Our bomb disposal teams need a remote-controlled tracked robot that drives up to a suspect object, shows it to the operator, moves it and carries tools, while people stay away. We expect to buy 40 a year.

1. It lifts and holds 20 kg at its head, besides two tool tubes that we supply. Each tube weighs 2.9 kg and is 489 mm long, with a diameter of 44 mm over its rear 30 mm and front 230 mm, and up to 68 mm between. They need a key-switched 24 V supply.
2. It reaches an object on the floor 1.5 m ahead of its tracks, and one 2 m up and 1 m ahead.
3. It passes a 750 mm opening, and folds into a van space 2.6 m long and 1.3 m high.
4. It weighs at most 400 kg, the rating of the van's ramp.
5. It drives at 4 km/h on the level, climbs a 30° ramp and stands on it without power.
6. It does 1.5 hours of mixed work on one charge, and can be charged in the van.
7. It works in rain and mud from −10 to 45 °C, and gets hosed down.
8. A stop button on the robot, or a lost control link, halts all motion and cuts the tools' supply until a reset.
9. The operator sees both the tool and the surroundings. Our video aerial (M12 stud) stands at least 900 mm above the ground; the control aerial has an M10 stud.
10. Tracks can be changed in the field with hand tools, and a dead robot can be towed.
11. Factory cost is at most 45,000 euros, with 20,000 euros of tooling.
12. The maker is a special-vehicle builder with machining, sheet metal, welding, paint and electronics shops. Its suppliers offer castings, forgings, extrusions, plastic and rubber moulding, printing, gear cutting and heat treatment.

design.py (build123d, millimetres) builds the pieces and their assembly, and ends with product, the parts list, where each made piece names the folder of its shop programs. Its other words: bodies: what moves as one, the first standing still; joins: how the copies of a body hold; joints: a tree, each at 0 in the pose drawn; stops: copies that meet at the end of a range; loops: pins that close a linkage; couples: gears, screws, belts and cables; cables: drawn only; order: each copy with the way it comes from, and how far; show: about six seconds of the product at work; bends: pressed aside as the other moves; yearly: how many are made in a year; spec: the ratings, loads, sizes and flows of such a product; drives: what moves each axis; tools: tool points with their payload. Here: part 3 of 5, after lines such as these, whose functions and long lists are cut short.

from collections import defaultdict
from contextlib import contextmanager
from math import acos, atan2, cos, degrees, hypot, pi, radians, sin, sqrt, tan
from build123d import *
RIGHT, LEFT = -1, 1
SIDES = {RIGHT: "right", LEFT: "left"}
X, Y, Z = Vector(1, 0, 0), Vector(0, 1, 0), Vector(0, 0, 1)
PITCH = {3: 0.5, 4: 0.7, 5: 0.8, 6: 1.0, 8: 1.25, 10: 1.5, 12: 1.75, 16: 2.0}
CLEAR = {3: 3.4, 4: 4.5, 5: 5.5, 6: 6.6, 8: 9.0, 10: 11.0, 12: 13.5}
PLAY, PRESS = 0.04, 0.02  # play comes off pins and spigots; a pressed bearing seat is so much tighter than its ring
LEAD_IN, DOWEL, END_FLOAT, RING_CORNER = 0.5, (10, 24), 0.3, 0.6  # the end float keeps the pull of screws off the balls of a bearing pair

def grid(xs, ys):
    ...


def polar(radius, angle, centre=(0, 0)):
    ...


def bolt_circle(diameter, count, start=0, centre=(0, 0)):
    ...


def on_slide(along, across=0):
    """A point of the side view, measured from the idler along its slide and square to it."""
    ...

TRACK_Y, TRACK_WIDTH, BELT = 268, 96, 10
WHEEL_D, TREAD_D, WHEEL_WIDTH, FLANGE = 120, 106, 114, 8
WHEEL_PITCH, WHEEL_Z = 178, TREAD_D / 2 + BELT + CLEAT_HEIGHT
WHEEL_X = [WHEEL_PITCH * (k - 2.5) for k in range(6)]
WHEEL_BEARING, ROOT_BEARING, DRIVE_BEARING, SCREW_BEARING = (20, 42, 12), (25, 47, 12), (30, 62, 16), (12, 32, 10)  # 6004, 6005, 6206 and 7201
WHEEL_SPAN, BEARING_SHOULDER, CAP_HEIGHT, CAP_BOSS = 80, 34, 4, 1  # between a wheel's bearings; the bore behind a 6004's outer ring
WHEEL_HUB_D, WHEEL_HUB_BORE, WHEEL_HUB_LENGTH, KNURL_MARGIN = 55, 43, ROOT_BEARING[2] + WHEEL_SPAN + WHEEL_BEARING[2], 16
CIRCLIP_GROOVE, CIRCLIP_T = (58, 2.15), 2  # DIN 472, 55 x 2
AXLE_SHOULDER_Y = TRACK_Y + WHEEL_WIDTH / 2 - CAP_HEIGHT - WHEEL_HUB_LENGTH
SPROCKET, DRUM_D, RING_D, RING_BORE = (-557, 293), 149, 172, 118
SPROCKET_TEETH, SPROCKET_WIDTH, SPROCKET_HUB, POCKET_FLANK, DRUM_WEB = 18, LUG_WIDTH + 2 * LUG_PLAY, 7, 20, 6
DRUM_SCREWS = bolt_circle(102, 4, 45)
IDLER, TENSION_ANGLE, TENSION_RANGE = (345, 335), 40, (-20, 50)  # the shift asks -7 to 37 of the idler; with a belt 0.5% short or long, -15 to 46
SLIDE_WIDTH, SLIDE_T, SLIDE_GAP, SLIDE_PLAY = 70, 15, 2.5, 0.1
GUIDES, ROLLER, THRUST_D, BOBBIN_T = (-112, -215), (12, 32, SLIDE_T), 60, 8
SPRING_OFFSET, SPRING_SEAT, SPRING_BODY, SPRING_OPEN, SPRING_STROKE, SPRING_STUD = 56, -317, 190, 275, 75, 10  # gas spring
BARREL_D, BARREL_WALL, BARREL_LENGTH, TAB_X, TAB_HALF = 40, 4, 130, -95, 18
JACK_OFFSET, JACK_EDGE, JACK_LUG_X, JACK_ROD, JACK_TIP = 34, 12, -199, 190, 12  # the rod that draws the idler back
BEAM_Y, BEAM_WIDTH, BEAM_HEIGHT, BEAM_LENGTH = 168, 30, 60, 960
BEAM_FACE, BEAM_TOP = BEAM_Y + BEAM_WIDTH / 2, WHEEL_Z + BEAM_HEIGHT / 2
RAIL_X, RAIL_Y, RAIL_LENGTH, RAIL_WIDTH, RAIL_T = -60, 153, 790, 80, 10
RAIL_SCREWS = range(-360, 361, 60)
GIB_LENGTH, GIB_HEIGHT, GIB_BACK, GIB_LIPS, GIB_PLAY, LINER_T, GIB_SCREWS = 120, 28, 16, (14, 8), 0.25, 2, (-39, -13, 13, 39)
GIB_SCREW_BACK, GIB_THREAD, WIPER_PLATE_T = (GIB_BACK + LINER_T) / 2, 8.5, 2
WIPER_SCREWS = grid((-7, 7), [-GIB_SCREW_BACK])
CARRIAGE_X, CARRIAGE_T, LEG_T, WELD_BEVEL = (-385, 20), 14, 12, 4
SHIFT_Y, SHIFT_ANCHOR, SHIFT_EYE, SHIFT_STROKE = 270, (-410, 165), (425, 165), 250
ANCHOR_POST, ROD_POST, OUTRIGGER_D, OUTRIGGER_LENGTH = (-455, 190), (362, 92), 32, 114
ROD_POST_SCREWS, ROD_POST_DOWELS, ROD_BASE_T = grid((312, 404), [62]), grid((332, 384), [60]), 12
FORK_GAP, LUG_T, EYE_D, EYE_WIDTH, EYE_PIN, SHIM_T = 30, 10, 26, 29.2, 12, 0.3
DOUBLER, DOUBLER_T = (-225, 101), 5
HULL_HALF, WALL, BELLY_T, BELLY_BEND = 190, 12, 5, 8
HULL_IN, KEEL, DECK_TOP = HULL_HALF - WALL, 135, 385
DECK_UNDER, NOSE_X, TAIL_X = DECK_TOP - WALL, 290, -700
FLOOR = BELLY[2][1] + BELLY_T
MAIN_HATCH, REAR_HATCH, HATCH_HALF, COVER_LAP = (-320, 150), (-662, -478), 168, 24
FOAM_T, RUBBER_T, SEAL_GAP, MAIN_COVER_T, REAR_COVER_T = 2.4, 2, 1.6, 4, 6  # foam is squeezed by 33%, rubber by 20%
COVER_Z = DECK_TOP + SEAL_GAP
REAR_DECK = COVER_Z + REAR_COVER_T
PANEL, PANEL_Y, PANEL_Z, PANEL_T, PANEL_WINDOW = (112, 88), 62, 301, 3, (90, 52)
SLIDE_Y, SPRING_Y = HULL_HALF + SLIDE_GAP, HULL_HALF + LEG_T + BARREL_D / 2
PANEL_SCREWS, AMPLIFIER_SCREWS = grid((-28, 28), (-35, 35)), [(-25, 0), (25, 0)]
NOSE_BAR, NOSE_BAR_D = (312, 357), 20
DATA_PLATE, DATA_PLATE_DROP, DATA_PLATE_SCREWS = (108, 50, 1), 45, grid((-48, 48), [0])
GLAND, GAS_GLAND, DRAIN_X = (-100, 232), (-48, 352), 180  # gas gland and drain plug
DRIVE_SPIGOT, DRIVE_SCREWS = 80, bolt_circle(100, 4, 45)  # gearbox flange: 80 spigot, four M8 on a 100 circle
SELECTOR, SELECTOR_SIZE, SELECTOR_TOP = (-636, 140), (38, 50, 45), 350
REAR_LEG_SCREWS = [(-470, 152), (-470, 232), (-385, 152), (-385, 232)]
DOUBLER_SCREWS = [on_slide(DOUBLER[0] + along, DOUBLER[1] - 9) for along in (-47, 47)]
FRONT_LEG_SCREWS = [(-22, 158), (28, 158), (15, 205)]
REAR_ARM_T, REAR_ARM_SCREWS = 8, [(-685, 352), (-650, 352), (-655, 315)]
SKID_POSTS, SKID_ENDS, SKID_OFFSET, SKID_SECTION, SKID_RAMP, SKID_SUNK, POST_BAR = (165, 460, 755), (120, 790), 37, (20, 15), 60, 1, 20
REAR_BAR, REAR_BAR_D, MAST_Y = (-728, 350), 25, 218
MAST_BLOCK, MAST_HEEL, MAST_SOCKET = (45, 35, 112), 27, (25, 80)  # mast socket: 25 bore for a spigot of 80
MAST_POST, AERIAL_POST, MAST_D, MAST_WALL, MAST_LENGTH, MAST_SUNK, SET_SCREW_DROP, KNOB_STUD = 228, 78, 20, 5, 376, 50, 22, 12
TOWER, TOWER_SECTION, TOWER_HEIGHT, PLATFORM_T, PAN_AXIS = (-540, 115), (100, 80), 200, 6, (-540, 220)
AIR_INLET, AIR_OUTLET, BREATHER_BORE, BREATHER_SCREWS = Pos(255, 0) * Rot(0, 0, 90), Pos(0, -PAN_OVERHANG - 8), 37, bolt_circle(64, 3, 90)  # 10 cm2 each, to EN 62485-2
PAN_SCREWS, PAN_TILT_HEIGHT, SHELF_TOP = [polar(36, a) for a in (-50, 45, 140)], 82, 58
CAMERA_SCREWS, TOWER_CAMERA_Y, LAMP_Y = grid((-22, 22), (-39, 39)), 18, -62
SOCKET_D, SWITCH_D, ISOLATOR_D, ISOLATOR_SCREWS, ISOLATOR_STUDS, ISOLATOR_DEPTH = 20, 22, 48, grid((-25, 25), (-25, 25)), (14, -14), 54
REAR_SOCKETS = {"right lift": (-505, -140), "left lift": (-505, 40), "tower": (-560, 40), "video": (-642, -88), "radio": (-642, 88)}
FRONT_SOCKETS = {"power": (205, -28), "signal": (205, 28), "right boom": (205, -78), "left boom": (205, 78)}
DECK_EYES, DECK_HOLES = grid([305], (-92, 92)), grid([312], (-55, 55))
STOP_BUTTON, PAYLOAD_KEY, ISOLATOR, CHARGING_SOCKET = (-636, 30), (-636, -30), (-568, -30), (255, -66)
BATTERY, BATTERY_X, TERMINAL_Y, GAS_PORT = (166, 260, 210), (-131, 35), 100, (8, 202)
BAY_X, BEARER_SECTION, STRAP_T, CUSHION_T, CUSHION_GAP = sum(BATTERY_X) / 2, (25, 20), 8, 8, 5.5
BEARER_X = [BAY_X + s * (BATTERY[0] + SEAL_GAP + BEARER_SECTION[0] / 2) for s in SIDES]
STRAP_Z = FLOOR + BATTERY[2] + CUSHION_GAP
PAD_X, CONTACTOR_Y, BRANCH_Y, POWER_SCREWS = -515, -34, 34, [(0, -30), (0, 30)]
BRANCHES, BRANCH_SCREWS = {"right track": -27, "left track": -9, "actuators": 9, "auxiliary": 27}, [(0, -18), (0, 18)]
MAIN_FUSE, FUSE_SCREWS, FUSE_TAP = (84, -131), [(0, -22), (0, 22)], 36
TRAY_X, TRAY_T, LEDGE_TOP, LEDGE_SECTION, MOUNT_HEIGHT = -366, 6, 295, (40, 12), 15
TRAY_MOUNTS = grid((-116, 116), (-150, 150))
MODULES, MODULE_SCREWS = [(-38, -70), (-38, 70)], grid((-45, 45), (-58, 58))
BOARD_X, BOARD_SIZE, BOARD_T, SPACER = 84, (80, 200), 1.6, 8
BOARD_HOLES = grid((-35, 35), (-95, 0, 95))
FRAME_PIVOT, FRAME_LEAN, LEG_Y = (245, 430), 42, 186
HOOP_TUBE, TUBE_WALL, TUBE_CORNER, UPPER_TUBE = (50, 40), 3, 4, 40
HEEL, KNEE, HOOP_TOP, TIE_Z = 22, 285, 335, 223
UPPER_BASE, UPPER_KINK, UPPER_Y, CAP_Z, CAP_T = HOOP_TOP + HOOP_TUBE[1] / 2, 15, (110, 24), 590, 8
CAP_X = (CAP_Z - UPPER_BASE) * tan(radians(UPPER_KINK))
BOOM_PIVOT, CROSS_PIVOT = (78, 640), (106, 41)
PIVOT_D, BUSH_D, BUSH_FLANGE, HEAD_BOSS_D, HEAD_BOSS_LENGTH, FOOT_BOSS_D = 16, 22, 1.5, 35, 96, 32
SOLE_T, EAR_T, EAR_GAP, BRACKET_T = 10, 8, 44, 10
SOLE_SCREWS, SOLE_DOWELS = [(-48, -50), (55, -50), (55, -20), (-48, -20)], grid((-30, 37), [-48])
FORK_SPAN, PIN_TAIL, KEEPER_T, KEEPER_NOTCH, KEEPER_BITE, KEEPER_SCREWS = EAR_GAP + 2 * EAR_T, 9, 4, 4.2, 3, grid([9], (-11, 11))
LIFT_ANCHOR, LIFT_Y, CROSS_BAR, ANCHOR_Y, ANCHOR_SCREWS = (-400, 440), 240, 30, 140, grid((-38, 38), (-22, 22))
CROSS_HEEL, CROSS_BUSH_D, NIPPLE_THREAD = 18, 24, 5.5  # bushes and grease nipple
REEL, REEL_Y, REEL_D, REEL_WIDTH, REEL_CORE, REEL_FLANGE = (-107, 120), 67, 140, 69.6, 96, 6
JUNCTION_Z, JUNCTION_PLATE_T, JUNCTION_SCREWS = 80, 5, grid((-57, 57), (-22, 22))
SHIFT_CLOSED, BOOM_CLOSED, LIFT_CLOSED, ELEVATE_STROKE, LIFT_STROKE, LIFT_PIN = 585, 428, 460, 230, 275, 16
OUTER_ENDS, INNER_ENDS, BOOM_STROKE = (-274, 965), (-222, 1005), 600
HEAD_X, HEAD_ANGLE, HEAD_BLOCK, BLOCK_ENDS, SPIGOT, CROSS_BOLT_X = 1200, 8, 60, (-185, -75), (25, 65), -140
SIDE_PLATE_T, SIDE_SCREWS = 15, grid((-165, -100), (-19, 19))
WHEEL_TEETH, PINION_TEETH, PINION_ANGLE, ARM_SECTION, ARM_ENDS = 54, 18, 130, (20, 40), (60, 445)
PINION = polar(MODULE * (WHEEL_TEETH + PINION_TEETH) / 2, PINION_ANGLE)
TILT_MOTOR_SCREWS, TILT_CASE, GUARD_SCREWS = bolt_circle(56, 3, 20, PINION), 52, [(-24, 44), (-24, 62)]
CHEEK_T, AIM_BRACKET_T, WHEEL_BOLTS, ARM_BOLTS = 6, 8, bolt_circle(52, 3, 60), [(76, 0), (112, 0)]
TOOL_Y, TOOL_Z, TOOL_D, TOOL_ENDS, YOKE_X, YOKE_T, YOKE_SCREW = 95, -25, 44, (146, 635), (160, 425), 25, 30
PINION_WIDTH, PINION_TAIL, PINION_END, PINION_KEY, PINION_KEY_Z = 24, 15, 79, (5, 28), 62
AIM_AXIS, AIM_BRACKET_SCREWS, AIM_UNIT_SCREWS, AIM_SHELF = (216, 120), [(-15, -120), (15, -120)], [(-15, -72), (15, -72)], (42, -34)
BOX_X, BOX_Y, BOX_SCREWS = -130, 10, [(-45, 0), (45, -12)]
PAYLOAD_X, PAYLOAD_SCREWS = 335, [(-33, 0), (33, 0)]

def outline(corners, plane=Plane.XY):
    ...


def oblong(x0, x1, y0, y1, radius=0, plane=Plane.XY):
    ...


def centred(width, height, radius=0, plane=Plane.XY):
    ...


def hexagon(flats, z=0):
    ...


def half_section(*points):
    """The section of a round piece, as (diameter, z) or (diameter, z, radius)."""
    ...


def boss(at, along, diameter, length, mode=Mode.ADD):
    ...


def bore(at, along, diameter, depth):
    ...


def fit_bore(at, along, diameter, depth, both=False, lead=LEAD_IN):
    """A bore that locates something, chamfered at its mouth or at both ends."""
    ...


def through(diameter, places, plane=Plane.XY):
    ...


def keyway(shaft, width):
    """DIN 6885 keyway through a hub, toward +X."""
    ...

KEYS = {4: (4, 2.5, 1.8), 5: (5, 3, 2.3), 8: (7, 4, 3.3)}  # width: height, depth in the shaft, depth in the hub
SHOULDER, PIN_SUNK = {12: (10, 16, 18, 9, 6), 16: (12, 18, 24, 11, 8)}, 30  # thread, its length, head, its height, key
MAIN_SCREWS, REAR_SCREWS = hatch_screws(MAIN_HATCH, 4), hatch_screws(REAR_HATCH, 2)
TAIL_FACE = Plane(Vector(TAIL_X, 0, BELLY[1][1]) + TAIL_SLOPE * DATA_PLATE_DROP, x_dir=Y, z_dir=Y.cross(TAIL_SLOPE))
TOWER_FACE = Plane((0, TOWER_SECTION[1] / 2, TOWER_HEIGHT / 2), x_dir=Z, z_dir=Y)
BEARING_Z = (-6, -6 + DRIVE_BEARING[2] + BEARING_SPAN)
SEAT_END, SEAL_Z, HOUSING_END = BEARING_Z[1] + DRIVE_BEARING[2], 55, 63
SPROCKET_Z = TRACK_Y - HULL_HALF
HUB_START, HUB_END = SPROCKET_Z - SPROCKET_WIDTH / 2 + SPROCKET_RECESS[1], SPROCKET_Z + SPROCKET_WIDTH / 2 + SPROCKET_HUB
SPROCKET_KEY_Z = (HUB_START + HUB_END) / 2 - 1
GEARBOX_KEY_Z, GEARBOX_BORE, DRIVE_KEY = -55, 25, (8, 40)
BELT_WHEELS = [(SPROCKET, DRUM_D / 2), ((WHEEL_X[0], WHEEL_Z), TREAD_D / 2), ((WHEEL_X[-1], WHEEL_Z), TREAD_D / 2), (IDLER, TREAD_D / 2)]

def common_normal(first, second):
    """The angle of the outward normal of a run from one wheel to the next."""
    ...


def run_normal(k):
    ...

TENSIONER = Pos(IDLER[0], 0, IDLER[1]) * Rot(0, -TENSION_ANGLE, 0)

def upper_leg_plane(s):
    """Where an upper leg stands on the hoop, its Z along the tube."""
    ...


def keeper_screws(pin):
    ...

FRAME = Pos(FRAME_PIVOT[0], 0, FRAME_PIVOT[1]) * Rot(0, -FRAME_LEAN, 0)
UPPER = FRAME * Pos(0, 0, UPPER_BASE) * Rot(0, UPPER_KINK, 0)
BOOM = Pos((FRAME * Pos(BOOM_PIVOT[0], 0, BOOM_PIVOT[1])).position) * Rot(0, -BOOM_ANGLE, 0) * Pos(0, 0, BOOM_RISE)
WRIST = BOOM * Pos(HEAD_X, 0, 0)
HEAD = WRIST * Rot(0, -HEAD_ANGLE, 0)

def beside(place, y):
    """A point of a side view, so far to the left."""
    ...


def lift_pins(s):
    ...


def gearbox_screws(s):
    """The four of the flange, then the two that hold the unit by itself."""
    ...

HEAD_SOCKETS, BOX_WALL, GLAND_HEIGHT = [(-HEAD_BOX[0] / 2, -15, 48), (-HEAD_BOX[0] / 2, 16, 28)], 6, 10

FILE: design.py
TILT_CAN, TILT_CAN_FACE, TILT_CAN_END = (63, 38), -84, -168


def make_tilt_gear_case():
    with BuildPart() as case:
        boss((*PINION, 0), Z, 72, TILT_CASE)
        extrude(oblong(TILT_CAN_FACE, PINION[0], 26, 96, 5), TILT_CASE)
        boss((TILT_CAN_FACE, *TILT_CAN), X, 70, 22)
        for x in (TILT_CAN_FACE + 25, TILT_CAN_FACE + 33):
            extrude(oblong(x, x + 3, 60, 99, 1), TILT_CASE + 3)  # ribs
        for place in bolt_circle(58, 6, 30, PINION)[2:5]:
            boss((*place, TILT_CASE), Z, 8, 2.5)  # cover screws
        bore((*PINION, 0), Z, 26.2, 20)
        bore((*PINION, 20), Z, 36.2, 15)
        for place in TILT_MOTOR_SCREWS:
            bore((*place, 0), Z, 6, 13)
        for place in GUARD_SCREWS:
            bore((*place, TILT_CASE), -Z, 5, 11)
    return case.part


def make_tilt_motor():
    with BuildPart() as motor:
        boss((TILT_CAN_FACE, *TILT_CAN), -X, 72, TILT_CAN_FACE - TILT_CAN_END)
        fillet(motor.faces().sort_by(Axis.X)[0].edges(), 5)
        boss((TILT_CAN_END, *TILT_CAN), -X, 22, 5)
        boss((TILT_CAN_FACE, *TILT_CAN), -X, 75, 4)  # rolled rim
        for place in bolt_circle(50, 2, 0, TILT_CAN):
            boss((TILT_CAN_END, *place), -X, 8, 2.5)  # tie screws
    return motor.part


def make_tilt_motor_shaft():
    """The hollow output; Z = 0 in the middle of the tilt wheel."""
    case = HEAD_BLOCK / 2 + SIDE_PLATE_T
    with BuildPart() as shaft:
        revolve(half_section((PINION_TAIL + 1, case), (26, case), (26, case + 20.1), (36, case + 20.1), (36, case + 34.9), (PINION_TAIL, case + 34.9), (PINION_TAIL, case + LEAD_IN)))
        keyway(PINION_TAIL, PINION_KEY[0])
    return shaft.part


def make_tool_dummy():
    start, end = TOOL_ENDS
    with BuildPart() as tool:
        revolve(half_section((0, start), (TOOL_D, start, 2), (TOOL_D, 176), (68, 176, 6), (68, 355, 6), (52, 368), (52, 400), (TOOL_D, 402), (TOOL_D, end, 2), (30, end), (30, end - 30), (0, end - 30)))
    return tool.part

CAMERA_BACK, CAMERA_AXIS = -68, 36


def make_camera():
    with BuildPart() as camera:
        extrude(oblong(-32, 32, 0, 70, 4, Plane.YZ.offset(CAMERA_BACK)), 130)
        extrude(oblong(-34, 34, 2, 72, 5, Plane.YZ.offset(62)), 8)  # bezel
        boss((70, 0, CAMERA_AXIS), X, 48, 6)
        bore((76, 0, CAMERA_AXIS), -X, 42, 5)
        for y, z in grid((-26, 26), (-26, 28)):
            boss((70, y, CAMERA_AXIS + z), X, 6, 2)
        extrude(centred(60, 90, 4), 4)
        through(CLEAR[5], CAMERA_SCREWS)
    return camera.part


def make_lamp():
    with BuildPart() as lamp:
        revolve(outline([(-35, 0), (-35, 18, 8), (10, 26, 20), (45, 26, 2), (45, 22), (42, 22), (42, 0)], Plane.XY.offset(CAMERA_AXIS)), Axis((0, 0, CAMERA_AXIS), X))
        boss((0, 0, 0), Z, 20, 20)
        bore((0, 0, 0), Z, 6, 13)
    return lamp.part


def make_lamp_glass():
    with BuildPart() as glass:
        boss((42, 0, CAMERA_AXIS), X, 44, 4)
    return glass.part


def make_pan_base():
    with BuildPart() as base:
        revolve(half_section((0, 0), (90, 0), (90, 16, 3), (30, 16), (30, 26), (44, 26), (44, 32), (0, 32)))
        for place in PAN_SCREWS:
            bore((*place, 0), Z, 6, 13)
    return base.part


def make_pan_body():
    with BuildPart() as body:
        extrude(outline([(-32, 16.2, 4), (32, 16.2, 4), (44, PAN_TILT_HEIGHT + 40, 34), (-44, PAN_TILT_HEIGHT + 40, 34)], Plane.XZ), 48, both=True)
        revolve(half_section((0, 16), (30.2, 16), (30.2, 25.9), (44.2, 25.9), (44.2, 32.1), (0, 32.1)), mode=Mode.SUBTRACT)
        through(20.1, [(0, PAN_TILT_HEIGHT)], Plane.XZ)
    return body.part


def make_tilt_saddle():
    with BuildPart() as saddle:
        extrude(outline([(-20, -20, 18), (20, -20, 18), (40, SHELF_TOP), (-40, SHELF_TOP)], Plane.XZ), 52, both=True)
        extrude(centred(100, 96.4, plane=Plane.XY.offset(SHELF_TOP - 8)), -100, mode=Mode.SUBTRACT)
        extrude(oblong(-40, 40, -78, 66, 4, Plane.XY.offset(SHELF_TOP)), -8)
        boss((0, -50, 0), Y, 20, 100)
        for x, y in CAMERA_SCREWS:
            bore((x, TOWER_CAMERA_Y + y, SHELF_TOP), -Z, 5, 8)
        bore((0, LAMP_Y, SHELF_TOP), -Z, CLEAR[6], 8)
    return saddle.part


AIM_FACE, AIM_D = -ARM_SECTION[0] / 2 - AIM_BRACKET_T, 124


def make_aim_housing():
    with BuildPart() as housing:
        boss((0, -12, 0), -Y, AIM_D, 42)
        fillet(housing.faces().sort_by(Axis.Y)[0].edges(), 6)
        boss((0, -54, 0), -Y, 44, 4)
        for place in bolt_circle(92, 4, 45):
            boss(beside(place, -54), -Y, 9, 2.5)  # cover screws
        boss((4 - AIM_D / 2, -30, 0), -X, 16, GLAND_HEIGHT + 4)
        boss((0, -42, 0), -Y, AIM_D + 3, 3)  # rim of the cover
        for diameter, length in ((18, 48), (12, 68)):
            boss((-16, -55, 16), -X, diameter, length)  # capped service socket
        extrude(oblong(-28, 28, -84, -30, 6, Plane.XZ.offset(-AIM_FACE)), 12)
        bore((0, -12, 0), -Y, 20.2, 15)
        bore((0, -27, 0), -Y, 50.2, 10)
        through(6, AIM_UNIT_SCREWS, Plane.XZ)
    return housing.part


def make_aim_shelf():
    y, z = AIM_SHELF
    with BuildPart() as shelf:
        boss((0, -27.1, 0), -Y, 50, 9.8)
        boss((0, -30, 0), Y, 20, 22)
        extrude(outline([(-30, z), (30, z), (30, 25, 24), (-30, 25, 24)], Plane.XZ.offset(4)), 5)
        extrude(oblong(-30, 30, -9, y + 45, plane=Plane.XY.offset(z)), -8)
        for dx, dy in CAMERA_SCREWS:
            bore((dx, y + dy, z), -Z, 5, 8)
    return shelf.part


def make_reel_line():
    with BuildPart() as line:
        revolve(half_section((REEL_CORE, REEL_FLANGE), (REEL_D - 14, REEL_FLANGE), (REEL_D - 14, REEL_WIDTH - 14), (REEL_CORE, REEL_WIDTH - 14)))
    return line.part


# ---------------------------------------------------------------- standard parts
CAP_HEADS = {3: (5.5, 2.5), 4: (7, 3), 5: (8.5, 4), 6: (10, 5), 8: (13, 6), 10: (16, 8), 12: (18, 10)}  # head, key
BUTTON_HEADS = {4: (7.6, 2.5), 5: (9.5, 3), 6: (10.5, 4), 8: (14, 5), 10: (17.5, 6)}
LOCK_NUTS = {8: (13, 6.8, 9.2), 10: (16, 8.4, 11.4), 12: (18, 10.8, 14.4)}  # flats, height of the hexagon, height
WASHERS, AXLE_WASHER = {6: (6.4, 12, 1.6), 8: (8.4, 16, 1.6), 10: (10.5, 20, 2), 12: (13, 24, 2.5)}, (10.5, 30, 2.5)


def make_cap_screw(size, length):
    head, key = CAP_HEADS[size]
    with BuildPart() as screw:
        revolve(half_section((0, -length), (size, -length), (size, 0), (head, 0), (head, 0.9 * size), (head - 0.2 * size, size), (0, size)))
        extrude(hexagon(key, size), -0.55 * size, mode=Mode.SUBTRACT)
    return screw.part


def make_button_screw(size, length):
    (head, key), height = BUTTON_HEADS[size], 0.55 * size
    with BuildPart() as screw:
        revolve(half_section((0, -length), (size, -length), (size, 0), (head, 0), (head, 0.2 * height), (0.72 * head, 0.8 * height, size / 2), (1.2 * key, height), (0, height)))
        extrude(hexagon(key, height), -0.6 * height, mode=Mode.SUBTRACT)
    return screw.part


def make_hexagon_screw(size, length):
    with BuildPart() as screw:
        extrude(hexagon(LOCK_NUTS[size][0]), 0.66 * size)
        boss((0, 0, 0), -Z, size, length)
    return screw.part


def make_countersunk_screw(size, length):
    with BuildPart() as screw:
        revolve(half_section((0, -length), (size, -length), (size, -0.62 * size), (2.24 * size, 0), (0, 0)))
        extrude(hexagon(BUTTON_HEADS[size][1]), -0.44 * size, mode=Mode.SUBTRACT)
    return screw.part


def make_set_screw(size, length):
    with BuildPart() as screw:
        revolve(half_section((0, -length), (size - 1.2, -length), (size, 0.6 - length), (size, 0), (0, 0)))
        extrude(hexagon(size / 2), -size / 2, mode=Mode.SUBTRACT)
    return screw.part


def make_stud(length):
    with BuildPart() as stud:
        boss((0, 0, 0), -Z, 8, length)
    return stud.part


def make_circlip():
    outside, eyes = CIRCLIP_GROOVE[0], [polar(25, s * 22) for s in SIDES]
    with BuildPart() as clip:
        boss((0, 0, 0), Z, outside, CIRCLIP_T)
        Hole(outside / 2 - 5)
        extrude(oblong(0, outside, eyes[0][1], eyes[1][1]), CIRCLIP_T, mode=Mode.SUBTRACT)
        for place in eyes:
            boss((*place, 0), Z, 6, CIRCLIP_T)
        through(2.5, eyes)
    return clip.part


def make_grease_nipple():
    with BuildPart() as nipple:
        revolve(half_section((0, -NIPPLE_THREAD), (6, -NIPPLE_THREAD), (6, 3), (4.5, 5), (6.5, 6.5), (6.5, 7.5), (4, 9.5), (0, 9.5)))
        extrude(hexagon(7), 3)
    return nipple.part


def make_dowel(diameter, length):
    with BuildPart() as dowel:
        boss((0, 0, 0), Z, diameter, length)
        chamfer(dowel.edges().filter_by(GeomType.CIRCLE), diameter / 10)
    return dowel.part


def make_shoulder_screw(diameter, length):
    size, thread, head, height, key = SHOULDER[diameter]
    with BuildPart() as screw:
        revolve(half_section((0, -length - thread), (size, -length - thread), (size, -length), (diameter - PLAY, -length), (diameter - PLAY, 0), (head, 0),
                             (head, height - 1), (head - 2, height), (0, height)))
        extrude(hexagon(key, height), -0.55 * height, mode=Mode.SUBTRACT)
    return screw.part


def make_lock_nut(size):
    flats, body, height = LOCK_NUTS[size]
    with BuildPart() as nut:
        extrude(hexagon(flats), body)
        revolve(half_section((0, body), (0.94 * flats, body), (0.8 * flats, height), (0, height)))
        Hole(size / 2)
    return nut.part


def make_washer(inside, outside, thickness):
    with BuildPart() as washer:
        boss((0, 0, 0), Z, outside, thickness)
        Hole(inside / 2)
    return washer.part


def make_key(width, length):
    with BuildPart() as key:
        extrude(centred(length, width, width / 2), KEYS[width][0])
    return key.part


def make_inner_ring(inside, outside, width):
    with BuildPart() as ring:
        boss((0, 0, 0), Z, inside + 0.32 * (outside - inside), width)
        fit_bore((0, 0, 0), Z, inside, width, both=True, lead=RING_CORNER)
    return ring.part


def make_outer_ring(inside, outside, width):
    return make_washer(inside + 0.32 * (outside - inside) + 0.1, outside, width)


# ---------------------------------------------------------------- placing: each copy with its body and its step of the assembly
PLACES, BODIES, STANDARD = defaultdict(list), defaultdict(list, hull=[]), {}
JOINS, JOINTS, STOPS, LOOPS, COUPLES, BENDS, DRIVES, ORDER = [], [], [], [], [], [], [], []
BENCH = [ORDER]
BEARINGS = {6004: "sealed ball bearing 6004-2RS C3, 20 x 42 x 12", 6005: "sealed ball bearing 6005-2RS C3, 25 x 47 x 12",
            7201: "sealed angular contact ball bearing 7201 B-2RS, 12 x 32 x 10, matched for pairs", 6206: "sealed ball bearing 6206, 30 x 62 x 16"}


def along(at, axis, across=None):
    """A place with its Z on the axis and its X across."""
    return Plane(at, x_dir=across or (X if abs(axis.X) < 0.5 else Y), z_dir=axis).location


def upright(s, y, thickness, place=(0, 0)):
    """A plate drawn in side view, on side s, from y outward."""
    return along(beside(place, s * y + (thickness if s == LEFT else 0)), -Y)


def copies(piece, part):
    return [place * part for place in PLACES[piece]]


def join(how, first, *others):
    JOINS.extend([first, other, how] for other in others)
    return first


class Link:
    """Places copies on one body; points and directions are given in its frame."""

    def __init__(self, body, frame=Location()):
        self.body, self.frame = body, frame

    def at(self, place, body=None):
        return Link(body or self.body, self.frame * place)

    def point(self, *at):
        return (self.frame * Pos(Vector(*at))).position

    def way(self, direction):
        return self.point(direction) - self.point(0, 0, 0)

    def place(self, piece, place=Location()):
        PLACES[piece].append(self.frame * place)
        BODIES[self.body].append(name := f"{piece}-{len(PLACES[piece])}")
        return name

    def bring(self, names, *moves):
        """One step of the assembly; the moves lead from the place outward."""
        path = [self.way(move) for move in moves]
        how = {"path": path} if len(path) > 1 else {"from": path[0].normalized(), "travel": path[0].length} if path else {}
        BENCH[-1].append({"put": names, **how})

    def put(self, piece, place, *moves):
        self.bring([name := self.place(piece, place)], *moves)
        return name

    @contextmanager
    def group(self, name, *moves):
        BENCH.append([])
        yield
        steps = BENCH.pop()
        BENCH[-1].append({"group": name, "steps": steps})
        self.bring(["@" + name], *moves)

    def screws(self, kind, size, length, points, outward, *further):
        # Screws in tapped holes go in with thread locker, which also seals those through the hull; it is not listed as a join
        standard = {"Cap": "ISO4762", "Button": "ISO7380", "Countersunk": "ISO10642", "Set": "ISO4026", "Hexagon": "ISO4017"}[kind]
        STANDARD[piece := f"{kind} screw M{size}x{length}"] = {"bought": f"{standard} M{size}x{length}", "finish": "stainless steel"}
        names = [self.place(piece, along(point, outward)) for point in points]
        self.bring(names, outward * (length + 3), *further)
        return names

    def washers(self, size, points, outward):
        STANDARD[piece := f"Washer M{size}"] = {"bought": f"ISO7089 M{size}", "finish": "stainless steel"}
        self.bring([self.place(piece, along(point, outward)) for point in points], outward * 22)

    def nut(self, size, at, outward):
        STANDARD[piece := f"Lock nut M{size}"] = {"bought": f"ISO7040 M{size}", "finish": "stainless steel"}
        return self.put(piece, along(at, outward), outward * 22)

    def pin(self, diameter, length, head, outward, nut=False):
        size, run = SHOULDER[diameter][:2]
        STANDARD[piece := f"Shoulder screw {diameter}x{length}"] = {
            "bought": f"ISO 7379 shoulder screw {diameter} x {length}, class 12.9, zinc flake", "material": "alloy steel 42CrMo4", "finish": "zinc flake steel",
            "threads": [thread(size, (0, 0, -length), -Z, run, male=True)]}
        name = self.put(piece, along(head, outward), outward * (length + run + 3))
        if nut:
            self.washers(size, [Vector(head) - outward * length], -outward)
            self.nut(size, Vector(head) - outward * (length + WASHERS[size][2]), -outward)
        return name

    def kept_pin(self, piece, diameter):
        """Z runs outward from the inner face of the fork, X toward the keeper."""
        self.put(piece, Location(), Z * 80)
        self.put("Pin keeper", Pos(diameter / 2 - KEEPER_BITE, 0, -KEEPER_T), X * 4, -Z * 20)
        self.screws("Cap", 5, 12, on_face(keeper_screws(diameter), -KEEPER_T), -Z, -Z * 15, -X * 80)

    def dowels(self, size, tops, outward, holder):
        STANDARD[piece := "Dowel {}x{}".format(*size)] = {"bought": "ISO2338 {}x{}".format(*size), "finish": "stainless steel"}
        self.bring(names := [self.place(piece, along(top, -outward)) for top in tops], outward * (size[1] + 3))
        join("press", holder, *names)

    def key(self, shaft, width, length, z):
        STANDARD[piece := f"Key {width}x{length}"] = {"bought": f"DIN 6885 A parallel key {width} x {KEYS[width][0]} x {length}", "material": "steel C45"}
        return self.put(piece, along((shaft / 2 - KEYS[width][1], 0, z), X, Z), X * 12)

    def bearing(self, number, inner, outer, place, move):
        """Both rings go in together; inner and outer are the bodies that carry them."""
        rings = []
        for ring, body in (("inner", inner), ("outer", outer)):
            STANDARD[piece := f"Bearing {number} {ring}"] = {"bought": BEARINGS[number], "material": "bearing steel 100Cr6"}
            rings.append(Link(body, self.frame).place(piece, place))
        self.bring(rings, move)
        return rings

    def joint(self, name, kind, on, at, axis, limits=None, **more):
        JOINTS.append({"name": name, "type": kind, "on": on, "moves": self.body, "at": self.point(at), "axis": self.way(axis), **({"range": limits} if limits else {}), **more})

    def connector(self, at, outward):
        self.bring([self.place(piece, along(at, outward)) for piece in ("Socket", "Plug")], outward * 30)


def thread(size, at, way, length, male=False, pitch=None):
    return {"male": male, "d": size, "pitch": pitch or PITCH[size], "from": Vector(at), "to": Vector(at) + way * length}


def on_face(places, z):
    return [(*place, z) for place in places]


ORIGIN, UP = Vector(0, 0, 0), Z * 400
hull = Link("hull")
LOWEST_RUN = common_normal((on_slide(TENSION_RANGE[0]), TREAD_D / 2), BELT_WHEELS[0])  # the skids never stand above the taut belt
SKID = Pos(beside(polar(DRUM_D / 2, LOWEST_RUN, SPROCKET), 0)) * Rot(0, 90 - LOWEST_RUN, 0)
ACTUATORS, BAY = {}, Vector(BAY_X, 0, FLOOR + BEARER_SECTION[1] / 2)
SPRINGS = {s: hull.at(TENSIONER * Pos(SPRING_SEAT, s * SPRING_Y, SPRING_OFFSET)) for s in SIDES}


def weld_hull():
    belly = hull.put("Belly", Location())
    for x in BEARER_X:
        join("weld", hull.put("Battery bearer", along((x, 0, BAY.Z), Y), UP), belly)
    join("weld", hull.put("Power pad", Pos(PAD_X, 0, FLOOR), UP), belly)
    sides = []
    for s in SIDES:
        stop = BAY + Y * s * (BATTERY[1] / 2 + SEAL_GAP + BEARER_SECTION[0] / 2)
        join("weld", hull.put("Battery stop", along(stop, X), Y * -s * 30, UP), belly)
        sides.append(side := join("weld", hull.put("Hull side", upright(s, HULL_IN, WALL), Y * s * 50), belly))
        join("weld", hull.put("Tray ledge", along((TRAY_X, s * (HULL_IN - LEDGE_SECTION[0] / 2), LEDGE_TOP - LEDGE_SECTION[1] / 2), X, Y * s), UP), side)
        for x in SKID_POSTS:
            join("weld", hull.at(SKID).put("Skid post", along((x, s * HULL_HALF, -SKID_SECTION[1] - POST_BAR / 2), Y * s), Y * s * 50), side)
    join("weld", hull.put("Nose bar", along(beside(NOSE_BAR, 0), Y), X * 60), *sides)
    join("weld", hull.put("Deck", Pos(0, 0, DECK_UNDER), UP), belly, *sides)


def fit_drive(s):
    side = SIDES[s]
    fixed = hull.at(along(beside(SPROCKET, s * HULL_HALF), Y * s))
    turning = fixed.at(Rot(0, 0, -s * run_normal(3)), f"{side} sprocket")
    unit = [fixed.place(f"{side.title()} gearmotor"), turning.place(f"{side.title()} gearmotor output")]
    fixed.bring(unit, -Z * 50, X * 345, Y * -s * 400)
    fixed.screws("Button", 8, 25, on_face(gearbox_screws(s)[4:], 0), Z)
    with fixed.group(f"{side} final drive", Z * 120):
        housing = fixed.put("Drive housing", Location())
        with fixed.group(f"{side} drive shaft", -Z * 120):
            shaft = turning.put("Drive shaft", Location())
            for z, move in zip(BEARING_Z, (-Z * 110, Z * 90)):
                inner, outer = fixed.bearing(6206, turning.body, "hull", Pos(0, 0, z), move)
                join("press", inner, shaft)
                join("press", outer, housing)
            turning.key(GEARBOX_BORE, *DRIVE_KEY, GEARBOX_KEY_Z)
        join("press", fixed.put("Shaft seal", Pos(0, 0, SEAL_Z), Z * 70), housing)
        turning.put("Seal sleeve", Pos(0, 0, SEAT_END), Z * 70)
        turning.key(DRIVE_BEARING[0], *DRIVE_KEY, SPROCKET_KEY_Z)
    # Flange, screw heads and seal sleeve are bedded on sealant, which is not drawn
    fixed.screws("Cap", 8, 40, on_face(DRIVE_SCREWS, WALL), Z)
    with turning.group(f"{side} sprocket", Z * 120):
        turning.put("Sprocket", Pos(0, 0, SPROCKET_Z))
        for way in (Z, -Z):
            drum = turning.at(along(Z * SPROCKET_Z + way * SPROCKET_WIDTH / 2, way))
            rim = drum.put("Sprocket drum", Location(), Z * 30)
            drum.screws("Cap", 6, 16, on_face(DRUM_SCREWS, DRUM_WEB), Z)
    turning.put("End washer", Pos(0, 0, HUB_END), Z * 60)
    turning.screws("Button", 10, 20, [(0, 0, HUB_END + CAP_HEIGHT)], Z)
    Link(turning.body).joint(f"{side} track", "hinge", "hull", beside(SPROCKET, s * TRACK_Y), Y)
    # 700 W at 3000 rpm, listed in low gear (75:1, 1.2 km/h). At rest the selector changes to high gear: 20:1, 35 N m, 900 degrees a second, 4.4 km/h
    DRIVES.append({"joint": f"{side} track", "by": unit, "rated": 130, "peak": 260, "speed": 240, "brake": True})
    return rim


def fit_cap(end):
    end.put("Axle cap", Location(), Z * 20)
    end.screws("Button", 10, 20, [Z * CAP_HEIGHT], Z)


def fit_wheel(carrier, name, s, place, axle, seat, back):
    """A wheel on its stub axle, which is pressed into the seat and drawn up by a screw on the face at y = back."""
    fixed = carrier.at(along(beside(place, s * AXLE_SHOULDER_Y), Y * s))
    turning = fixed.at(Location(), name)
    join("press", fixed.put(axle, Location(), Z * 40), seat)
    fit_cap(fixed.at(along(Z * (back + CAP_BOSS - AXLE_SHOULDER_Y), -Z)))
    with fixed.group(name, Z * 120):
        hub = turning.put("Wheel hub", Location())
        wheel = join("press", turning.put("Wheel", Pos(0, 0, TRACK_Y - AXLE_SHOULDER_Y), Z * 120), hub)
        for number, z, move in ((6005, 0, -Z * 30), (6004, WHEEL_HUB_LENGTH - WHEEL_BEARING[2], Z * 30)):
            _, outer = fixed.bearing(number, carrier.body, name, Pos(0, 0, z), move)
            join("press", outer, hub)
        turning.put("Circlip", Pos(0, 0, -CIRCLIP_T), -Z * 20)
    fit_cap(fixed.at(Pos(0, 0, WHEEL_HUB_LENGTH)))
    Link(name).joint(name, "hinge", carrier.body, beside(place, s * TRACK_Y), Y)
    return name, wheel


def weld_clevis(link, s, outrigger, kind):
    for piece, y in ((f"Inner {kind} lug", SHIFT_Y - FORK_GAP / 2 - LUG_T), (f"Outer {kind} lug", SHIFT_Y + FORK_GAP / 2)):
        join("weld", link.put(piece, upright(s, y, LUG_T), Y * s * 80), outrigger)


def fit_legs(s):
    """The two carriages that carry the hull on a beam."""
    side, out, face = SIDES[s], Y * s, HULL_HALF + LEG_T
    with hull.group(f"{side} rear carriage", out * 150):
        leg = hull.put("Rear leg", upright(s, HULL_HALF, LEG_T))
        join("weld", hull.put("Carriage plate", Pos(CARRIAGE_X[0], s * RAIL_Y, KEEL - CARRIAGE_T), -Z * 30), leg)
        weld_clevis(hull, s, join("weld", hull.put("Outrigger", along(beside(ANCHOR_POST, s * HULL_HALF), out), out * 30), leg), "anchor")
    hull.screws("Cap", 8, 25, [beside(place, s * face) for place in REAR_LEG_SCREWS], out)
    with hull.group(f"{side} front carriage", out * 150):
        leg = hull.put("Front leg", upright(s, HULL_HALF, LEG_T))
        join("weld", hull.put("Carriage plate", Pos(CARRIAGE_X[1], s * RAIL_Y, KEEL - CARRIAGE_T), -Z * 30), leg)
        join("weld", SPRINGS[s].put("Barrel end", along(ORIGIN, -X, Z * s), out * 50), leg)
        barrel = join("weld", SPRINGS[s].put("Spring barrel", along(X * 4, X), out * 50), leg)  # the gap drains it
        join("weld", SPRINGS[s].put("Jack lug", along(X * (JACK_LUG_X + LUG_T - SPRING_SEAT), -X, Z * s), out * 50), barrel)
    hull.screws("Button", 8, 25, [beside(place, s * face) for place in FRONT_LEG_SCREWS], out)
    hull.put("Leg doubler", upright(s, face, DOUBLER_T), out * 150)
    hull.screws("Button", 8, 30, [beside(place, s * (face + DOUBLER_T)) for place in DOUBLER_SCREWS], out)


def fit_tensioner(s):
    """The idler's slide runs on two rollers in its slot, between PTFE washers."""
    side, out = SIDES[s], Y * s
    slide = Link(f"{side} idler slide", TENSIONER)
    guides = [hull.at(TENSIONER * along((x, s * HULL_HALF, 0), out)) for x in GUIDES]
    spring = [SPRINGS[s].place("Gas spring", along(ORIGIN, X, Z + out)), slide.place("Gas spring rod", along((TAB_X, s * SPRING_Y, SPRING_OFFSET), X))]
    SPRINGS[s].bring(spring, X * 150, out * 150)
    for guide in guides:
        guide.washers(12, [ORIGIN], Z)
        guide.put("Thrust washer", Location(), Z * 40)
    with slide.group(f"{side} idler slide", X * 48, out * 150):
        bar = slide.put("Idler slide", upright(s, SLIDE_Y, SLIDE_T))
        join("weld", slide.put("Slide tab", along((TAB_X + LUG_T * (s == LEFT), s * (SLIDE_Y + SLIDE_T), 0), X * -s, Z), out * 40), bar)
        idler = fit_wheel(Link(slide.body), f"{side} idler", s, IDLER, "Idler axle", bar, SLIDE_Y)
    # Peak torque in reverse puts 5.7 kN on the locked gas spring; at 7 kN, as with a stone in the belt, its relief valve lets the idler give way.
    # The solenoid frees it only while the beams shift, with the tracks stopped; then its 1500 N set the belt to 0.9 to 1.35 kN.
    slide.joint(f"{side} tension", "slide", "hull", (0, s * SLIDE_Y, 0), X, TENSION_RANGE, holds_by=spring)
    for guide, end, which in zip(guides, TENSION_RANGE, ("upper", "lower")):
        turning, seat = guide.at(Location(), f"{side} {which} roller"), Pos(0, 0, SLIDE_GAP)
        guide.bring([guide.place("Roller race", seat), roller := turning.place("Guide roller", seat)], Z * 60)
        guide.put("Thrust washer", seat * Pos(0, 0, SLIDE_T + SLIDE_PLAY), Z * 60)
        guide.put("Guide bobbin", seat * Pos(0, 0, SLIDE_T), Z * 60)
        guide.screws("Cap", 12, 40, [Z * (2 * SLIDE_GAP + SLIDE_T + BOBBIN_T)], Z)
        turning.joint(turning.body, "hinge", "hull", ORIGIN, Z)
        STOPS.append({"joint": f"{side} tension", "at": end, "between": [bar, roller]})
    return idler


def fit_jack(s):
    # To change a belt, the gas spring's hand valve is opened and the rear nut is run up against the lug: 3 N m draw the idler to its inner stop from anywhere.
    # In use that nut is parked at the rod's end, where the lug never reaches it
    jack = Link(f"{SIDES[s]} idler slide", TENSIONER * Pos(0, s * (SPRING_Y + JACK_OFFSET), SPRING_OFFSET))
    jack.put("Jack rod", along(X * (TAB_X + LUG_T + JACK_TIP), X), X * JACK_ROD)
    jack.nut(8, X * (TAB_X + LUG_T), X)
    jack.nut(8, X * (JACK_LUG_X - TENSION_RANGE[1] - 2), -X)


def fit_gibs(s):
    """Each gib is built up with its liner and wipers, and slid onto the rail from the rear."""
    for x, edge in grid(CARRIAGE_X[::-1], SIDES):
        gib = hull.at(along((x, s * (RAIL_Y + edge * RAIL_WIDTH / 2), BEAM_TOP + RAIL_T / 2), Y * -s * edge, X * s))
        with hull.group(f"gib {len(PLACES['Gib']) + 1}", -X * (x + 560)):
            gib.put("Gib", Location())
            gib.put("Gib liner", Location(), Z * 30)
            for way in (X, -X):
                gib.put("Rail wiper", along(way * (GIB_LENGTH + SEAL_GAP) / 2 - X * RUBBER_T / 2, X), way * 20)
                gib.put("Wiper plate", along(way * ((GIB_LENGTH + WIPER_PLATE_T) / 2 + SEAL_GAP) - X * WIPER_PLATE_T / 2, X), way * 20)
                gib.screws("Button", 4, 10, [way * (GIB_LENGTH / 2 + SEAL_GAP + WIPER_PLATE_T) + Vector(0, *place) for place in WIPER_SCREWS], way)
        hull.screws("Button", 6, 35, [gib.point(dx, 0, -GIB_SCREW_BACK) - Z * GIB_HEIGHT / 2 for dx in GIB_SCREWS], -Z)


def place_actuator(kind, case, rod, pins, motor_side):
    """An actuator between two pins, its case and its rod on these bodies."""
    frame = along(pins[0], (pins[1] - pins[0]).normalized(), motor_side)
    link = Link(case, frame)
    return link, [link.place(f"{kind} actuator"), Link(rod, frame).place(f"{kind} actuator rod", Pos(0, 0, (pins[1] - pins[0]).length))]


def stroke_joint(name, link, rod, unit, pins, closed, stroke):
    out = round((pins[1] - pins[0]).length - closed, 2)
    link.at(Location(), rod).joint(name, "slide", link.body, ORIGIN, Z, [-out, stroke - out], holds_by=unit)
    STOPS.extend({"joint": name, "at": end, "between": unit} for end in (-out, stroke - out))


def fit_running_gear(s, sprocket):
    side, out = SIDES[s], Y * s
    fit_legs(s)
    wheels = [fit_tensioner(s)]
    beam = Link(f"{side} beam")
    with beam.group(f"{side} beam", -Z * 250):
        bar = beam.put("Wheel beam", Pos(0, s * BEAM_Y, WHEEL_Z))
        beam.put("Beam rail", along((RAIL_X, s * RAIL_Y, BEAM_TOP + RAIL_T / 2), Z, X * s), Z * 30)
        beam.screws("Countersunk", 8, 25, [(RAIL_X + x, s * BEAM_Y, BEAM_TOP + RAIL_T) for x in RAIL_SCREWS], Z)
        with beam.group(f"{side} rod post", out * 50):
            base = beam.put("Outrigger base", upright(s, BEAM_FACE, ROD_BASE_T))
            weld_clevis(beam, s, join("weld", beam.put("Outrigger", along(beside(ROD_POST, s * BEAM_FACE), out), out * 30), base), "rod")
        beam.dowels(DOWEL, [beside(place, s * (BEAM_FACE + ROD_BASE_T)) for place in ROD_POST_DOWELS], out, bar)
        beam.screws("Cap", 12, 40, [beside(place, s * (BEAM_FACE + ROD_BASE_T)) for place in ROD_POST_SCREWS], out)
        beam.joint(f"{side} shift", "slide", "hull", (0, s * BEAM_Y, BEAM_TOP), X, [-SHIFT_STROKE, 0])
        wheels += [fit_wheel(beam, f"{side} wheel {k}", s, (x, WHEEL_Z), "Wheel axle", bar, BEAM_FACE - BEAM_WIDTH) for k, x in enumerate(WHEEL_X, 1)]
    fit_gibs(s)
    pins = beside(SHIFT_ANCHOR, s * SHIFT_Y), beside(SHIFT_EYE, s * SHIFT_Y)
    ACTUATORS["shift", s], unit = place_actuator("Shift", "hull", beam.body, pins, Z)
    hull.bring(unit, Z * 20, X * 20, Z * 15, out * 150)
    for link, pin in zip((hull, beam), pins):
        link.bring([link.place("Eye shim", along(pin + way * EYE_WIDTH / 2, way)) for way in (Y, -Y)], Z * 50)  # chosen to suit the welded clevis
        link.pin(EYE_PIN, FORK_GAP + LUG_T, pin + out * (FORK_GAP / 2 + LUG_T), out)
    fit_jack(s)
    STOPS.extend({"joint": f"{side} shift", "at": end, "between": unit} for end in (-SHIFT_STROKE, 0))
    # Weight and belt press the liners with about 14 kN in all; at a friction of 0.1, and against the gas spring, the shift asks 2.8 kN
    DRIVES.append({"joint": f"{side} shift", "by": unit, "rated": 4500, "peak": 6000, "speed": 15, "brake": True})
    hull.bring([hull.place("Gland", along(beside(place, s * HULL_HALF), out)) for place in (GLAND, GAS_GLAND)], out * 150)
    skid = hull.at(SKID)
    for y in (TRACK_Y - SKID_OFFSET, TRACK_Y + SKID_OFFSET):
        skid.put("Track skid", Pos(0, s * y, 0), Z * 60)
        skid.screws("Countersunk", 6, 30, [(x, s * y, -SKID_SUNK) for x in SKID_POSTS], Z)
    track, cord = (hull.place(piece, along((0, s * TRACK_Y, 0), -Y)) for piece in ("Track", "Track cord"))
    join("overmould", track, cord)
    # It is endless, and is laid on from the side with the idler jacked back to its inner stop and the outer drum and a corner wheel off
    ORDER.extend({"put": [copy], "in_place": "wound"} for copy in (track, cord))
    for name, wheel in wheels:
        COUPLES.append({"follows": name, "drive": f"{side} track", "between": [wheel, sprocket], "belt": track})
    BENDS.extend([cord, wheels[k][1]] for k in (0, 1))  # the idler and the rear road wheel push the belt ahead of them


TRAY = Pos(TRAY_X, 0, LEDGE_TOP + MOUNT_HEIGHT + TRAY_T)
PANELS = {s: hull.at(along((NOSE_X + SEAL_GAP, s * PANEL_Y, PANEL_Z), X)) for s in SIDES}
POWER = {piece: hull.at(along((PAD_X, y, FLOOR + WALL), Z, Y)) for piece, y in (("Contactor", CONTACTOR_Y), ("Branch fuses", BRANCH_Y))}  # under the rear hatch
main_fuse = hull.at(TRAY * Pos(*MAIN_FUSE))  # under the main hatch, beside the battery's terminal


def fit_power():
    for (piece, seat), screws in zip(POWER.items(), (POWER_SCREWS, BRANCH_SCREWS)):
        seat.put(piece, Location(), UP)
        seat.screws("Cap", 5, 12, on_face(screws, 4), Z)

def fit_electrics():
    tray = hull.at(TRAY)
    tray.bring([tray.place("Rubber mount", Pos(*place, -TRAY_T - MOUNT_HEIGHT)) for place in TRAY_MOUNTS], UP)
    with tray.group("electronics", Z * 2, X * 250, UP):
        tray.put("Electronics tray", Pos(0, 0, -TRAY_T))
        for piece, place in zip(("Actuator driver", "Main controller"), MODULES):
            tray.put(piece, Pos(*place), Z * 60)
            tray.at(Pos(*place)).screws("Button", 4, 10, on_face(MODULE_SCREWS, 3), Z)
        board = tray.at(Pos(BOARD_X, 0, SPACER))
        board.bring([board.place("Board spacer", Pos(*place, -SPACER)) for place in BOARD_HOLES], Z * 60)
        board.put("Power board", Location(), Z * 60)
        board.screws("Cap", 3, 6, on_face(BOARD_HOLES, BOARD_T), Z)
    tray.screws("Cap", 5, 12, on_face(TRAY_MOUNTS, 0), Z)
    main_fuse.put("Main fuse", Location(), UP)
    main_fuse.screws("Cap", 5, 10, on_face(FUSE_SCREWS, 4), Z)
    for s, panel in PANELS.items():
        panel.put("Panel gasket", Pos(0, 0, -SEAL_GAP), Z * 60)
        with panel.group(f"{SIDES[s]} traction drawer", Z * 160):
            front = panel.put("Nose panel", Location())
            join("weld", panel.put("Panel handle", Pos(0, 30, PANEL_T), Z * 30), front)
            panel.put("Traction controller", Location(), -Z * 30)
            panel.screws("Button", 6, 12, on_face(AMPLIFIER_SCREWS, PANEL_T), Z)
        panel.screws("Button", 4, 10, on_face(PANEL_SCREWS, PANEL_T), Z)
    top = FLOOR + BEARER_SECTION[1]
    hull.bring([hull.place("Stud", Pos(x, 0, top + 14)) for x in BEARER_X], UP)
    for piece, way, reach in (("Battery bearer", X, BATTERY[0]), ("Battery stop", Y, BATTERY[1] / 2)):
        for k, s in enumerate(SIDES, 1):
            join("glue", hull.put("Battery liner", along(BAY + way * s * (reach + SEAL_GAP), way * -s), way * -s * 10, UP), f"{piece}-{k}")
    for x in BEARER_X:
        hull.put("Strap pillar", Pos(x, 0, top), UP)
    for x in BATTERY_X:
        hull.put("Battery", Pos(x, 0, FLOOR), UP)
    with hull.group("battery strap", UP):
        join("glue", hull.put("Battery strap", Pos(0, 0, STRAP_Z)), hull.put("Battery pad", Pos(BAY_X, 0, STRAP_Z - CUSHION_T), -Z * 20))
    hull.screws("Cap", 8, 20, [(x, 0, STRAP_Z + STRAP_T) for x in BEARER_X], Z)


PAN = Pos(*PAN_AXIS, REAR_DECK + TOWER_HEIGHT + PLATFORM_T)
tower_saddle = Link("tower saddle", PAN * Pos(0, 0, PAN_TILT_HEIGHT))


def fit_camera(link):
    link.put("Camera", Location(), Z * 90)
    link.screws("Cap", 5, 12, on_face(CAMERA_SCREWS, 4), Z)


def fit_breather(link):
    link.put("Breather", Location(), Z * 40)
    link.screws("Button", 4, 10, on_face(BREATHER_SCREWS, 3), Z)


def fit_switches():
    deck = hull.at(Pos(0, 0, REAR_DECK))
    for piece, place in (("Stop button", STOP_BUTTON), ("Payload key", PAYLOAD_KEY)):
        deck.put(piece, Pos(*place), Z * 60)
        deck.put("Contact block", Pos(*place, -REAR_COVER_T), -Z * 30)
    deck.put("Isolator", Pos(*ISOLATOR), Z * 60)
    deck.at(Pos(*ISOLATOR)).screws("Cap", 5, 12, on_face(ISOLATOR_SCREWS, 5), Z)
    deck.bring([deck.place("Blanking plug", Pos(SELECTOR[0], s * SELECTOR[1])) for s in SIDES], Z * 20)  # over the gear selectors


def close_hull():
    hull.put("Main gasket", Pos(0, 0, DECK_TOP), UP)
    hull.washers(6, on_face(MAIN_SCREWS, DECK_TOP), Z)
    hull.put("Main cover", Pos(0, 0, COVER_Z), UP)
    hull.screws("Button", 6, 16, on_face(MAIN_SCREWS, COVER_Z + MAIN_COVER_T), Z)
    for place in FRONT_SOCKETS.values():
        hull.connector((*place, DECK_TOP), Z)
    hull.put("Charging socket", Pos(*CHARGING_SOCKET, DECK_TOP), Z * 30)
    hull.put("Blanking plug", along((DRAIN_X, 0, FLOOR - BELLY_T), -Z), -Z * 20)
    tail = hull.at(TAIL_FACE.location)
    tail.put("Data plate", Location(), Z * 20)
    tail.screws("Button", 4, 10, on_face(DATA_PLATE_SCREWS, DATA_PLATE[2]), Z)
    fit_breather(hull.at(Pos(0, 0, DECK_TOP) * AIR_INLET))
    hull.bring([hull.place("Eye bolt", Pos(*place, DECK_TOP)) for place in DECK_EYES], Z * 30)
    hull.put("Rear gasket", Pos(0, 0, DECK_TOP), UP)
    hull.washers(6, on_face(REAR_SCREWS, DECK_TOP), Z)
    with hull.group("rear deck", UP):
        cover = hull.put("Rear cover", Pos(0, 0, COVER_Z))
        tower = join("weld", hull.put("Camera tower", Pos(*TOWER, REAR_DECK), Z * 30), cover)
        join("weld", hull.put("Tower platform", PAN * Pos(0, 0, -PLATFORM_T), Z * 30), tower)
        join("weld", hull.put("Socket guard", upright(RIGHT, HATCH_HALF + 6, REAR_COVER_T, (-624, REAR_DECK)), Z * 30), cover)
        for place in REAR_SOCKETS.values():
            hull.connector((*place, REAR_DECK), Z)
        fit_breather(hull.at(PAN * AIR_OUTLET))
        fit_switches()
        window = hull.at(Pos(*TOWER, REAR_DECK) * TOWER_FACE.location)
        window.put("Panel gasket", Location(), Z * 30)
        window.put("Tower cover", Pos(0, 0, SEAL_GAP), Z * 30)
        window.screws("Button", 4, 10, on_face(PANEL_SCREWS, SEAL_GAP + PANEL_T), Z)
    hull.screws("Button", 6, 16, on_face(REAR_SCREWS, REAR_DECK), Z)
    base, body = hull.at(PAN), Link("tower body", PAN)
    unit = [base.place("Pan base"), body.place("Pan body"), tower_saddle.place("Tilt saddle")]
    base.bring(unit, Z * 50)
    base.screws("Cap", 6, 16, on_face(PAN_SCREWS, -PLATFORM_T), -Z)
    fit_camera(tower_saddle.at(Pos(0, TOWER_CAMERA_Y, SHELF_TOP)))
    lamp = tower_saddle.at(Pos(0, LAMP_Y, SHELF_TOP))
    lamp.bring([lamp.place("Lamp"), lamp.place("Lamp glass")], Z * 90)
    lamp.screws("Cap", 6, 16, [(0, 0, -8)], -Z)
    body.joint("camera pan", "hinge", "hull", ORIGIN, Z, [-170, 170])
    tower_saddle.joint("camera tilt", "hinge", body.body, ORIGIN, -Y, [-60, 60])
    DRIVES.extend({"joint": joint, "by": by, "rated": 3, "peak": 6, "speed": 30, "brake": True} for joint, by in (("camera pan", unit[:2]), ("camera tilt", unit[1:])))


def fit_rear_bar():
    with hull.group("rear bar", -X * 150):
        bar = hull.put("Rear bar", along(beside(REAR_BAR, 0), Y))
        for s in SIDES:
            join("weld", hull.put("Rear arm", upright(s, HULL_HALF, REAR_ARM_T), Y * s * 60), bar)
    for s in SIDES:
        hull.screws("Button", 8, 20, [beside(place, s * (HULL_HALF + REAR_ARM_T)) for place in REAR_ARM_SCREWS], Y * s)


def fit_masts():
    for s, post in ((RIGHT, "Mast post"), (LEFT, "Aerial post")):
        foot = hull.at(Pos(beside(REAR_BAR, s * MAST_Y)))
        foot.put("Mast block", Location(), Y * s * 50)
        foot.screws("Cap", 10, 45, [(-MAST_BLOCK[0] / 2, 0, 0)], -X)
        foot.put(post, Pos(0, 0, MAST_BLOCK[2]), Z * 100)
        foot.put("Clamp knob", along((0.05 - MAST_SOCKET[0] / 2 - KNOB_STUD, 0, MAST_BLOCK[2] - SET_SCREW_DROP), -X), -X * 30)
        foot.put("Eye bolt", along(-Z * MAST_HEEL, -Z, Y), -Z * 20)
    hull.put("Whip aerial", Pos(WHIP_FOOT), Z * 30)
    hull.put("Mast", Pos(MAST_TOP - Z * MAST_LENGTH), Z * 60)
    hull.screws("Set", 6, 10, [MAST_TOP + Z * (MAST_SUNK - MAST_LENGTH - SET_SCREW_DROP) - X * (MAST_D / 2 + 10)], -X)
    hull.put("Video aerial", Pos(MAST_TOP), Z * 40)


WHIP_FOOT = beside(REAR_BAR, MAST_Y) + Z * (MAST_BLOCK[2] + AERIAL_POST)
MAST_TOP = beside(REAR_BAR, -MAST_Y) + Z * (MAST_BLOCK[2] + MAST_POST - MAST_SUNK + MAST_LENGTH)
frame, boom, inner_boom, head = Link("frame", FRAME), Link("boom", BOOM), Link("inner boom", BOOM), Link("head", HEAD)
wrist = Link("inner boom", WRIST)
junction = Link("frame", UPPER * along((UPPER_TUBE / 2 + JUNCTION_PLATE_T, 0, JUNCTION_Z), X, Z))
gear_case = boom.at(along((OUTER_ENDS[0], 0, 0), -X, -Y))
tilt_motor = wrist.at(along((0, -HEAD_BLOCK / 2 - SIDE_PLATE_T, 0), -Y))
head_box = wrist.at(Pos(BOX_X, BOX_Y, HEAD_BLOCK / 2))
aim = head.at(Pos(beside(AIM_AXIS, 0)))
payload_box = head.at(along((PAYLOAD_X, 0, ARM_SECTION[1] / 2), Z, -X))


def weld_frame():
    cross = frame.put("Hoop cross tube", along((0, 0, HOOP_TOP), -Y))
    legs = []
    for s in SIDES:
        shoulder = join("weld", frame.put("Hoop shoulder", along((0, s * LEG_Y, KNEE), Z - Y * s, X * s), Y * s * 40), cross)
        legs.append(leg := join("weld", frame.put("Lower leg", along((0, s * LEG_Y, 0), Z, X * s), -Z * 40), shoulder))
        join("weld", frame.put("Foot boss", along((0, s * (LEG_Y - HOOP_TUBE[1] / 2), 0), Y * s), Y * s * 60), leg)
        for y in (LEG_Y - HOOP_TUBE[1] / 2 - BRACKET_T, LEG_Y + HOOP_TUBE[1] / 2):
            join("weld", frame.put("Cross bracket", upright(s, y, BRACKET_T), X * 60), leg)
    join("weld", frame.put("Tie bar", along((0, 0, TIE_Z), Y), Y * 460), *legs)
    uppers = [join("weld", frame.put("Upper leg", upper_leg_plane(s)[0].location, X * 80), cross) for s in SIDES]
    cap = join("weld", frame.put("Frame cap", Pos(CAP_X, 0, CAP_Z), Z * 30), *uppers)
    ears = [join("weld", frame.put("Frame ear", upright(s, 26, EAR_T, BOOM_PIVOT), Z * 30), cap) for s in SIDES]
    head_boss = join("weld", frame.put("Head boss", along(beside(BOOM_PIVOT, -HEAD_BOSS_LENGTH / 2), Y), Y * 110), *ears)
    join("weld", junction.put("Junction plate", Pos(0, 0, -JUNCTION_PLATE_T), Z * 40), *uppers)
    join("weld", Link("frame", UPPER).put("Reel bracket", upright(RIGHT, REEL_Y, EAR_T, REEL), -X * 40), uppers[0])
    bosses = [(f"Foot boss-{k}", Y * s * LEG_Y, HOOP_TUBE[1]) for k, s in enumerate(SIDES, 1)] + [(head_boss, beside(BOOM_PIVOT, 0), HEAD_BOSS_LENGTH)]
    for name, centre, length in bosses:
        for way in (Y, -Y):
            join("press", frame.put("Pivot bush", along(centre + way * length / 2, way), way * 30), name)


def bolt_sole(link, places):
    link.washers(8, on_face(places, SOLE_T), Z)
    link.screws("Hexagon", 8, 25, on_face(places, SOLE_T + WASHERS[8][2]), Z)


def fit_feet():
    for s, side in SIDES.items():
        foot = hull.at(Pos(FRAME_PIVOT[0], s * LEG_Y, DECK_TOP))
        with foot.group(f"{side} foot", Z * 100):
            sole = foot.put("Foot sole", along((0, 0, SOLE_T * (s == RIGHT)), Z * s))
            for edge in SIDES:
                join("weld", foot.put("Foot ear", upright(edge, EAR_GAP / 2, EAR_T, (0, FRAME_PIVOT[1] - DECK_TOP)), Z * 30), sole)
        foot.dowels(DOWEL, [(x, s * y, SOLE_T + 2) for x, y in SOLE_DOWELS], Z, "Deck-1")
        bolt_sole(foot, [(x, s * y) for x, y in SOLE_SCREWS])
    with hull.group("lift anchor", Z * 100):
        bar = hull.put("Anchor bar", along(beside(LIFT_ANCHOR, 0), Y))
        for s in SIDES:
            cheek = join("weld", hull.put("Anchor cheek", upright(s, ANCHOR_Y - LUG_T / 2, LUG_T, LIFT_ANCHOR), -Z * 40), bar)
            join("weld", hull.put("Anchor sole", Pos(LIFT_ANCHOR[0], s * ANCHOR_Y, DECK_TOP), -Z * 30), cheek)
    bolt_sole(hull.at(Pos(LIFT_ANCHOR[0], 0, DECK_TOP)), [(x, s * ANCHOR_Y + y) for x, y in ANCHOR_SCREWS for s in SIDES])


def fit_frame():
    with hull.group("lift frame", Z * 200):
        weld_frame()
        junction.put("Junction box", Location(), Z * 40)
        junction.screws("Cap", 5, 10, on_face(JUNCTION_SCREWS, 4), Z)
        axle = Link("frame", UPPER * along(beside(REEL, -REEL_Y - EAR_T), -Y))
        reel = axle.at(Location(), "reel")
        spool = reel.put("Reel", Location(), Z * 100)
        BENCH[-1].append({"put": [join("linked", reel.place("Reel line"), spool)], "in_place": "wound"})
        drag = axle.put("Drag washer", Pos(0, 0, REEL_WIDTH), Z * 20)
        axle.pin(EYE_PIN, 80, (0, 0, 80 - EAR_T), Z, nut=True)
    # At -19 the actuators are closed, and the boom's tail still clears the rear deck and its switches at every elevation
    frame.joint("lift", "hinge", "hull", ORIGIN, Y, [-19, 55])
    reel.joint("reel", "hinge", "frame", ORIGIN, Z, holds_by=[drag, spool])
    for s, side in SIDES.items():
        out = Y * s
        hull.at(along(beside(FRAME_PIVOT, s * (LEG_Y - FORK_SPAN / 2)), out, -Z)).kept_pin("Frame pin", PIVOT_D)
        pins, rod = lift_pins(s), f"{side} lift rod"
        case, unit = place_actuator("Lift", f"{side} lift case", rod, pins, (pins[1] - pins[0]).cross(Y))
        ACTUATORS["lift", s] = case
        hull.bring(unit, out * 120)
        for link, pin in zip((hull, Link("frame")), pins):
            link.pin(LIFT_PIN, FORK_GAP + PIN_SUNK, pin + out * FORK_GAP / 2, out)
        Link(case.body).joint(f"{side} lift swing", "hinge", "hull", pins[0], Y, [-3, 6])
        stroke_joint(f"{side} lift stroke", case, rod, unit, pins, LIFT_CLOSED, LIFT_STROKE)
        LOOPS.append({"between": [rod, "frame"], "at": pins[1], "axis": Y})
    DRIVES.append({"joint": "lift", "by": unit, "rated": 1100, "peak": 1800, "speed": 4, "brake": True})
